Robot cells that load presses and pack panels need a flat round vacuum suction pad to pick up smooth, flat workpieces. Some are thin sheet, which must not be pulled up into a dimple. Most are dry, but traces of press oil must not attack the pad. It works indoors, many times an hour.

The pad screws into a holder that the users already have. The holder supplies the vacuum and afterwards a puff of compressed air for release. Workpieces lie a little askew and at slightly different heights, and the robot does not correct for this. The part that touches the workpiece wears out. An operator must be able to change it at the robot by hand, without disturbing the connection in the holder.

Yearly volume is 20,000.

| Target | Value |
|---|---|
| Payload, level lift | 9.5 kg: safety factor 2 at rest, 1.5 at 3.5 m/s² upward or 1.7 m/s² sideways (friction 0.5) |
| Straight pull before release, dry smooth flat workpiece | 190 N at 0.6 bar below the outside air |
| Tilt taken up | 3° each way |
| Height difference taken up | at least 3 mm |
| Width, pressed down | at most 85 mm |
| Holder face to free sealing edge | at most 25 mm |
| Mass | at most 80 g |
| Air passage | at least 4.5 mm bore, open also when the workpiece is fully drawn up |
| Holder port | G1/4 female to ISO 1179-1, at least 11 mm deep, flat face 20 mm across, countersink 13.2 to 13.4 mm |
| Tightening in the holder | 5 N m, 17 mm spanner |

# The design

**What the pull asks of the lip**

At rest the payload weighs 9.5 × 9.81 = 93 N, so 190 N gives a factor of 2.0. Lifting at 3.5 m/s² takes 9.5 × 13.3 = 126 N, a factor of 1.5. Moving sideways at 1.7 m/s² with friction 0.5 takes 9.5 × (9.81 + 1.7 / 0.5) = 125 N, again 1.5. The 190 N pull therefore governs.

At 0.6 bar, or 0.06 N/mm², 190 N needs 190 / 0.06 = 3,170 mm², a circle of 63.5 mm. A 60 mm lip would give only 170 N even if its whole area worked. A real lip lies down on the workpiece under load, and the ring that lies down is lost. I make the free lip 73.5 mm across, which leaves 5 mm of radius for that loss and stays well inside 85 mm.

**A skirt that seals without lying flat**

A skirt that is thin throughout seals easily, but it flattens far inwards and gives the area away. A thick one holds the area but leaks at the edge. So the skirt tapers, from about 5 mm near its root to about 0.7 mm at the lip. The underside rises at about 21° from the lip to a knee at 58 mm diameter, 2.8 mm up, and at about 14° from there. That keeps the rubber thick inboard of the knee.

The rubber is nitrile, for the oil, at 60 Shore A. The skirt is its own return spring. How many lifts it and its bond last isn't shown; cycling tests must tell. I estimate a pull of 191 N at friction 0.5, which has to be tested because it leaves no margin.

**Where the stroke ends**

A tilt of 3° across the lip is 73.5 × tan 3° = 3.9 mm from side to side. I set the stroke at 4 mm, which also covers the 3 mm of height, though not both in full at once. If the buyer, still to be asked, needs both, the stroke must grow.

Something must then stop the workpiece, or thin sheet is drawn into the hollow. A flat rubber land would do it, but would close off the air. Twelve radial ribs, 3 mm wide, lie between diameters of 30 and 42 mm with their faces 4 mm above the free lip. Each channel between them has at least 7 mm² of section, over 80 mm² in all, against 19.6 mm² in a 5 mm bore. The vacuum still reaches past the ribs when the workpiece is down.

**Joining soft rubber to a threaded port**

| Option | Result |
|---|---|
| Rubber neck pushed over a barbed stem | The wide roof has only rubber to carry 190 N to the neck, so it dishes and the pad no longer stands square |
| Plate and threaded stud as one piece, moulded in | Stiff, but every change breaks the 5 N m joint in the holder and throws the stud away |
| Plate bonded in the rubber, separate screwed nipple | Stiff top; the worn cup leaves and the nipple stays. Chosen |

The nipple goes into the plate at 2.5 N m and into the holder at 5 N m, so the cup's joint lets go first. Turning the 51 mm top by hand takes 2.5 / 0.0255 = 98 N at its rim. There is no thread locker.

**The plate and its thread**

The plate is a steel disc of 46 × 3 mm. At worst the skirt passes the whole 190 N to the plate's rim, 17.1 mm outside the collar. The plate then bends by 190 × 17.1 / (π × 11.8) = 88 N mm per mm at the collar, a stress of 6 × 88 / 3² = 59 MPa. Even doubled for the corner there, that is 118 MPa, under DC01's yield of at least 140 MPa; its swing of ±59 MPa is under an endurance limit of about 0.4 × 270 = 108 MPa.

The flat sheet alone is a poor nut. The nipple's thread needs a relief under its shoulder, so only 1.15 mm of full thread would engage, less than one pitch of M10 × 1.25. A drawn collar adds 3 mm and brings the engagement to 4.15 mm, without a welded nut.

At 2.5 N m the preload is about 2.5 / (0.2 × 0.010) = 1,250 N. The nipple's hollow neck, 8.3 mm outside and 5 mm inside, has 34.5 mm² and sees 36 MPa, against a yield of at least 110 MPa. The collar's wall outside the thread has 31 mm² and sees about 41 MPa.

**Two air seals, each with a metal stop**

*Nipple to cup.* The rubber skin over the plate is 1.5 mm thick. A shoulder on the nipple lands on the steel when the hexagon has pressed the skin to 1.2 mm. The skin is the gasket, squeezed by 20 %, and the steel keeps the preload and squares the cup.

*Nipple to holder.* A parallel G1/4 thread does not seal. A loose washer can drop out while the pad is being fitted. I sink an O-ring of 11.8 × 1.8 mm into the hexagon's face. On its seat the cord is 1.77 mm thick, and the recess is 1.4 mm deep, so the squeeze is 21 %. The ring's crown stands at 14 mm diameter, just outside the 13.4 mm countersink, and the thread's crest keeps the ring from falling off.

**Pieces at 20,000 a year**

| Piece | Material | Process | What it asks of the shape |
|---|---|---|---|
| Cup | nitrile rubber | pressed and cured round the primed plate in a two-part mould | Drafted wall, well and ribs; parting at the top of the 0.7 mm lip edge, so no flash crosses the sealing face |
| Support plate | steel DC01 | progressive die, then tapped and coated for the bond | One sheet thickness, round holes, collar drawn from the sheet |
| Nipple | aluminium 6061-T4 | cold headed, G1/4 rolled, then turned | Recess open to the end, its inner wall at the thread blank's size so that the punch draws off |
| O-ring | nitrile rubber | bought | Standard size |

The recess settles the nipple's process. Beside the finished stud only (16.4 − 13.16) / 2 = 1.6 mm is open to a cutting tool, which would have to reach down 10 mm of stud. A tubular punch forms the recess in the last heading blow.

**Air only**

The pad has no wires. Air passes through the nipple's 5 mm bore, the release puff in reverse. The hose, valves and vacuum switch stay with the robot. The hollow under the cup holds about 18 cm³.

**Assembly and change**

1. Plug the plate's thread, prime the plate and set it on two pins that enter its pin holes. Mould and cure the cup round it.
2. Trim the lip and inspect its edge.
3. Slide the O-ring over a guard sleeve into the nipple's recess.
4. Stand the cup on two pegs in the same pin holes and screw the nipple in to 2.5 N m.
5. At the robot, tighten the nipple in its holder by the hexagon only. To change a worn cup, twist it off by hand and turn the new one on until the shoulder stops.

**Check against the brief**

| Target | Verdict |
|---|---|
| Pull 190 N | To be tested; estimate 191 N, no margin; if it falls short, the lip must widen |
| Payload 9.5 kg | Factors 2.0 and 1.5 follow if the pull is confirmed; to be tested |
| Tilt 3° | To be tested; needs 3.9 of the 4 mm stroke |
| Height 3 mm | Met, 4 mm on a level workpiece; less when it is tilted |
| Width 85 mm | Met: 73.5 mm free, about 76.5 mm if the lip spreads by the estimated 4 % |
| Reach 25 mm | Met, 21.2 mm |
| Mass 80 g | Met by estimate, 66 g |
| Air passage 4.5 mm | Met, 5 mm, with the channels open |
| Port | Met; the 10 mm stud fits the 11 mm depth |
| 5 N m, 17 mm spanner | Missed with an ordinary 17 mm spanner, about 7 mm thick: only 4.7 mm is free between rubber and holder. The hexagon must be taller, for which the reach leaves 3.8 mm; 5 N m is then to be tested |
| Thin sheet without a dimple | To be tested; the middle 30 mm is unsupported, and above roughly 50 N the sheet leaves the ribs and spans the whole hollow. The dimple must first be worked out for the thinnest sheet, which the buyer has yet to name; if it is too deep, ribs and skirt must change |
| Change by hand | To be tested |
| Traces of oil | Attack on the pad: met by nitrile. Grip on oily sheet: missed; it is not rated, and a panel could slide off sideways. Before release, tests on oiled sheet must give the lip's pull and friction there, and from them a separate payload and acceleration; the model does not have these two limits yet |

Four weak spots remain:

- Above roughly 50 N of load, by estimate, and so at the full 93 N payload, the workpiece lifts off the ribs and hangs on the skirt, so it is held less stiffly sideways; the skirt's stiffness must be worked out against the sway the buyer allows.
- The metal rim round the O-ring is only 0.3 mm wide at the flats; if the spanner dents it, a thinner ring must leave it more metal.
- A port countersunk wider than 14.5 mm will not seal reliably; the brief's are narrower.
- Each worn cup takes its steel plate with it, a cost to put to the buyer.

design.py (build123d, millimetres) builds the pieces and their assembly, and ends with product, the parts list, where each made piece names the folder of its shop programs. Its other words: bodies: what moves as one, the first standing still; joins: how the copies of a body hold; joints: a tree, each at 0 in the pose drawn; order: each copy with the way it comes from, and how far; show: about six seconds of the product at work; flexes: a piece that bends as the hinge; part_of: the larger machine; in_place: wound, tied or threaded where it sits; yearly: how many are made in a year; spec: the ratings, loads, sizes and flows of such a product; turn: leaves its place by turning; tools: tool points with their payload.

FILE: design.py
"""Flat round suction cup, size 70, with a G1/4 male nipple.

The workpiece hangs on the air pressure under the cup. The load goes through the bonded plate
and its tapped collar into the nipple, and through the G1/4 thread into the robot's holder.
"""

import math

from build123d import *


# Cup, NBR of 60 Shore A; z = 0 is the plane of the lip
LIP_D = 73.5
LIP_RIM = 0.7  # height of the lip's edge; the mould parts at its top
LIP_LAND = 0.3  # flat under the lip's edge
CUP_H = 16.5
TOP_D = 51.0
TOP_EDGE_R = 0.8
WALL_H = 7.0  # from the top down to where wall and skirt would meet
WALL_DRAFT = 1.5
BLEND_R = 3.0
KNEE_D = 58.0  # the underside rises from the lip to here, then less steeply to the well
KNEE_Z = 2.8  # leaves the skirt about 5 thick at its root, so that only its last 3 lie down under load
KNEE_R = 30.0
ROOF_Z = 6.5  # height of the underside at the well's mouth
WELL_D = 27.0  # bares the plate's collar and pin holes from below
WELL_DRAFT = 5.0
WELL_EDGE_R = 1.0
SKIN = 1.5  # rubber over the plate, the gasket under the hexagon
SKIN_HOLE_D = 14.0  # bares the seat of the nipple's shoulder
SKIN_SQUEEZE = 0.3  # the hexagon presses the skin by 20 %

# Support ribs on the underside
STROKE = 4.0  # from the lip's plane up to the ribs' faces
RIBS = 12
RIB_W = 3.0
RIB_DRAFT = 5.0
RIB_EDGE_R = 0.5
RIB_INNER_D = 30.0
RIB_OUTER_D = 42.0

# Support plate; z = 0 is its top face
PLATE_D = 46.0
PLATE_T = 3.0
COLLAR_BORE = 8.8  # drawn to the core size of M10 x 1.25
COLLAR_H = 3.0  # with the sheet it gives 6 of thread
MOUTH_D = 10.6  # countersink that leads the stub in
KEY_HOLES = 4  # the rubber runs through them
KEY_HOLE_D = 4.0
KEY_CIRCLE_D = 33.0
PIN_HOLES = 2  # they take the mould's pins, and later the pegs that hold the cup against the spanner
PIN_HOLE_D = 4.0
PIN_CIRCLE_D = 21.0

# Nipple; z = 0 is the underside of the hexagon
HEX_AF = 17.0
HEX_H = 5.0
HEX_CORNERS_D = 19.2
HEX_FACE_D = 18.2  # both faces are flat out to here
HEX_CHAMFER = 30.0  # degrees, from there out to the corners
HEX_TURN = 5.0  # where the flats come to stand when the nipple is tight
STUD_D = 13.157  # G1/4 A, ISO 228-1; for a port to ISO 1179-1, whose countersink is 13.2 to 13.4 across
STUD_PITCH = 25.4 / 19
STUD_L = 10.0
STUD_CHAMFER = 1.0
NECK_D = 11.2  # the thread's relief, with a flank of 45 degrees at each end
NECK_L = 1.0  # above the hexagon, up to the upper flank
RECESS_D = 16.4
RECESS_DEPTH = 1.4  # the holder squeezes the O-ring by 21 %, which then fills 84 % of the recess
RING_SEAT_D = 12.2  # the recess's inner wall, at the size of the thread's blank so that the punch draws off
BORE_D = 5.0
BORE_CHAMFER = 0.5
SHOULDER_D = 13.5  # stops on the plate, metal on metal, and so sets the skin's squeeze
STUB_D = 10.0  # M10 x 1.25, ISO 261
STUB_PITCH = 1.25
STUB_L = 7.0  # below the shoulder; its full thread runs through the collar
STUB_CHAMFER = 0.8
RELIEF_D = 8.3
RELIEF_L = 1.0  # below the shoulder, down to a flank of 45 degrees

# O-ring, NBR of 70 Shore A, DIN 3771
RING_BORE = 11.8
RING_CORD = 1.8  # the thickest that the formed recess has room for

VACUUM_BAR = 0.6  # below the outside air
HOLDING_N = 190.0  # straight pull on a dry, smooth, flat workpiece, without a safety factor
# The payload is for a level lift: factor 2 at rest, 1.5 at 3.5 m/s2 upward or 1.7 m/s2 sideways (friction 0.5).
# On an upright face, or at 5 m/s2 sideways, the user takes half of it.
PAYLOAD_KG = 9.5
TILT = 3.0  # degrees each way that the skirt takes up

# Sizes that follow from these
ROOT = (TOP_D / 2 + WALL_H * math.tan(math.radians(WALL_DRAFT)), CUP_H - WALL_H)
PLATE_Z = CUP_H - SKIN
WELL_Z = PLATE_Z - PLATE_T
COLLAR_D = COLLAR_BORE + PLATE_T
THREAD_L = PLATE_T + COLLAR_H
KEY_START = 180 / KEY_HOLES
HEX_Z = CUP_H - SKIN_SQUEEZE
SHOULDER_H = HEX_Z - PLATE_Z
CORNER_DROP = (HEX_CORNERS_D - HEX_FACE_D) / 2 * math.tan(math.radians(HEX_CHAMFER))
STUD_END = HEX_H + STUD_L
NECK_START = HEX_H + (RING_SEAT_D - NECK_D) / 2
NECK_END = HEX_H + NECK_L
NECK_FLANK = (STUD_D - NECK_D) / 2
RECESS_FLOOR = HEX_H - RECESS_DEPTH
STUB_END = -SHOULDER_H - STUB_L
RELIEF_END = -SHOULDER_H - RELIEF_L
RELIEF_FLANK = (STUB_D - RELIEF_D) / 2
FITTED_CORD = RING_CORD * math.sqrt((RING_BORE + RING_CORD) / (RING_SEAT_D + RING_CORD))
RING_Z = HEX_Z + RECESS_FLOOR + FITTED_CORD / 2


def make_support_plate():
    """Steel disc that keeps the cup's top flat, with a drawn and tapped collar for the nipple."""
    with BuildPart() as plate:
        with BuildSketch():
            Circle(PLATE_D / 2)
            with PolarLocations(KEY_CIRCLE_D / 2, KEY_HOLES, start_angle=KEY_START):
                Circle(KEY_HOLE_D / 2, mode=Mode.SUBTRACT)
            with PolarLocations(PIN_CIRCLE_D / 2, PIN_HOLES):
                Circle(PIN_HOLE_D / 2, mode=Mode.SUBTRACT)
        extrude(amount=-PLATE_T)
        with BuildSketch(Plane.XY.offset(-PLATE_T)):
            Circle(COLLAR_D / 2)
        extrude(amount=-COLLAR_H)
        CounterSinkHole(STUB_D / 2, MOUTH_D / 2, counter_sink_angle=90)
    return plate.part


def make_cup():
    """Rubber body, vulcanised round the plate."""
    top_edge = (TOP_D / 2, CUP_H)
    knee = (KNEE_D / 2, KNEE_Z)
    well_edge = (WELL_D / 2 + (WELL_Z - ROOF_Z) * math.tan(math.radians(WELL_DRAFT)), ROOF_Z)
    with BuildPart() as cup:
        with BuildSketch(Plane.XZ) as section:
            Polygon(
                (WELL_D / 2, WELL_Z),
                well_edge,
                knee,
                (LIP_D / 2 - LIP_LAND, 0),
                (LIP_D / 2, 0),
                (LIP_D / 2, LIP_RIM),
                ROOT,
                top_edge,
                (SKIN_HOLE_D / 2, CUP_H),
                (SKIN_HOLE_D / 2, PLATE_Z),
                # The room of the plate
                (PLATE_D / 2, PLATE_Z),
                (PLATE_D / 2, WELL_Z),
                align=None,
            )
            for corner, radius in ((top_edge, TOP_EDGE_R), (ROOT, BLEND_R), (knee, KNEE_R), (well_edge, WELL_EDGE_R)):
                fillet(section.vertices().sort_by_distance(corner)[0], radius)
        revolve(axis=Axis.Z)

        # Plugs through the plate's key holes
        with BuildSketch(Plane.XY.offset(WELL_Z)):
            with PolarLocations(KEY_CIRCLE_D / 2, KEY_HOLES, start_angle=KEY_START):
                Circle(KEY_HOLE_D / 2)
        extrude(amount=PLATE_T)

        # The ribs end the stroke; the channels between them stay open to the bore
        with BuildSketch(Plane.XY.offset(ROOF_Z)):
            with PolarLocations((RIB_OUTER_D + RIB_INNER_D) / 4, RIBS):
                SlotOverall((RIB_OUTER_D - RIB_INNER_D) / 2, RIB_W)
        extrude(amount=STROKE - ROOF_Z, taper=RIB_DRAFT)
        fillet(cup.edges().filter_by(Plane.XY).filter_by_position(Axis.Z, STROKE - 0.01, STROKE + 0.01), RIB_EDGE_R)
    return cup.part


def make_nipple():
    """Hexagon nipple: mount and air passage in one."""
    with BuildPart() as nipple:
        with BuildSketch(Plane.XZ):
            Polygon(
                # Stub and shoulder
                (0, STUB_END),
                (STUB_D / 2 - STUB_CHAMFER, STUB_END),
                (STUB_D / 2, STUB_END + STUB_CHAMFER),
                (STUB_D / 2, RELIEF_END - RELIEF_FLANK),
                (RELIEF_D / 2, RELIEF_END),
                (RELIEF_D / 2, -SHOULDER_H),
                (SHOULDER_D / 2, -SHOULDER_H),
                (SHOULDER_D / 2, 0),
                # Hexagon, over its corners
                (HEX_FACE_D / 2, 0),
                (HEX_CORNERS_D / 2, CORNER_DROP),
                (HEX_CORNERS_D / 2, HEX_H - CORNER_DROP),
                (HEX_FACE_D / 2, HEX_H),
                # Recess for the O-ring, and the neck
                (RECESS_D / 2, HEX_H),
                (RECESS_D / 2, RECESS_FLOOR),
                (RING_SEAT_D / 2, RECESS_FLOOR),
                (RING_SEAT_D / 2, HEX_H),
                (NECK_D / 2, NECK_START),
                (NECK_D / 2, NECK_END),
                # Stud
                (STUD_D / 2, NECK_END + NECK_FLANK),
                (STUD_D / 2, STUD_END - STUD_CHAMFER),
                (STUD_D / 2 - STUD_CHAMFER, STUD_END),
                (0, STUD_END),
                align=None,
            )
        revolve(axis=Axis.Z)
        with BuildSketch():
            RegularPolygon(HEX_AF / 2, 6, major_radius=False)
        extrude(amount=STUD_END, both=True, mode=Mode.INTERSECT)
        Hole(BORE_D / 2)
        chamfer(nipple.edges().filter_by(GeomType.CIRCLE).group_by(SortBy.RADIUS)[0], BORE_CHAMFER)
    return nipple.part


def make_o_ring():
    """Bought, and drawn as stretched on its seat; it seals the parallel thread against the holder's face."""
    with BuildPart() as ring:
        Torus((RING_SEAT_D + FITTED_CORD) / 2, FITTED_CORD / 2)
    return ring.part


if __name__ == "__main__":
    assembly = Compound(children=[
        Location((0, 0, 0)) * make_cup(),  # Cup-1
        Location((0, 0, PLATE_Z)) * make_support_plate(),  # Support plate-1
        Location((0, 0, HEX_Z), (0, 0, HEX_TURN)) * make_nipple(),  # Nipple-1
        Location((0, 0, RING_Z)) * make_o_ring(),  # O-ring-1
    ])

product = {
    "name": "Flat round suction cup, size 70, G1/4 male",
    "yearly": 20000,
    "part_of": "robot's vacuum gripper",
    "pieces": {
        "Cup": {"folder": "cup", "material": "rubber NBR", "finish": "#858a94 rubber"},
        "Support plate": {
            "folder": "support_plate", "material": "steel DC01", "finish": "dark grey paint",  # the bonding agent
            "threads": [{"male": False, "d": STUB_D, "pitch": STUB_PITCH, "from": [0, 0, 0], "to": [0, 0, -THREAD_L]}],
        },
        "Nipple": {
            "folder": "nipple", "material": "aluminium 6061-T4", "finish": "aluminium",
            "threads": [
                {"male": True, "d": STUB_D, "pitch": STUB_PITCH, "from": [0, 0, STUB_END], "to": [0, 0, RELIEF_END - RELIEF_FLANK]},
                {"male": True, "d": STUD_D, "pitch": STUD_PITCH, "from": [0, 0, STUD_END], "to": [0, 0, NECK_END + NECK_FLANK]},
            ],
        },
        "O-ring": {"bought": f"ORING {RING_BORE:g}x{RING_CORD:g}", "material": "rubber NBR", "finish": "black rubber"},
    },
    # The cup is the piece that bends between the two bodies. It is listed with its lip, which stays on the workpiece;
    # its top and ribs are bonded to the plate
    "bodies": {"lip": ["Cup-1"], "top": ["Support plate-1", "Nipple-1", "O-ring-1"]},
    # The nipple is screwed into the plate to 2.5 N m without a locker, and into the holder to 5 N m:
    # a worn cup comes off by hand, and the nipple stays on the robot.
    "joins": [
        ["Cup-1", "Support plate-1", "overmould"],
        ["O-ring-1", "Nipple-1", "snap"],  # it is stretched over the thread, whose crest then keeps it on its seat
    ],
    # Nothing slides or pivots: the skirt bends, spreads by 4 %, tilts about any level axis, and is its own return spring.
    # The stop is the workpiece: the ribs land on it at the stroke's end, with the stub still 4 above it
    "joints": [
        {"name": "skirt", "type": "turn-slide", "on": "lip", "moves": "top", "at": [0, 0, STROKE / 2], "axis": [0, 0, -1],
         "about": [0, 1, 0], "range": {"slide": [0, STROKE], "turn": [-TILT, TILT]}, "flexes": "Cup-1"},
    ],
    # No drives, cables or boards: ejector, valves and vacuum switch belong to the robot.
    "tools": [{"on": "Cup-1", "at": [0, 0, 0], "payload_kg": PAYLOAD_KG}],
    "order": [
        {"put": ["Support plate-1"]},
        {"put": ["Cup-1"], "in_place": "poured"},  # pressed and cured round the plate
        {"group": "nipple", "steps": [{"put": ["Nipple-1"]}, {"put": ["O-ring-1"], "from": [0, 0, 1], "travel": 15}]},
        {"put": ["@nipple"], "from": [0, 0, 1], "travel": 15},  # the cup stands on two pegs, in the plate's pin holes
    ],
    "show": [
        {"move": {"skirt.turn": TILT}, "seconds": 0.5},
        {"move": {"skirt.turn": -TILT}, "seconds": 0.7},
        {"move": {"skirt.turn": 0}, "seconds": 0.4},
        {"move": {"skirt.slide": STROKE}, "seconds": 1.8},
        {"move": {"skirt.slide": STROKE}, "seconds": 0.6},
        {"move": {"skirt.slide": 0}, "seconds": 2.0},
    ],
    "spec": {
        "size": [LIP_D, LIP_D, HEX_Z + STUD_END],
        "grams": 66,
        "mates": [["Nipple-1", "G1/4"]],
        "loads": [{"on": "Nipple-1", "newtons": HOLDING_N, "way": [0, 0, 1], "at": [0, 0, HEX_Z + HEX_H + STUD_L / 2]}],
        # The pressure lies below the outside air's, and the blow-off runs the other way
        "flows": [{"of": "air", "bar": VACUUM_BAR, "in": [0, 0, STROKE], "out": [0, 0, HEX_Z + STUD_END - BORE_CHAMFER], "bore": 4.5}],
    },
}
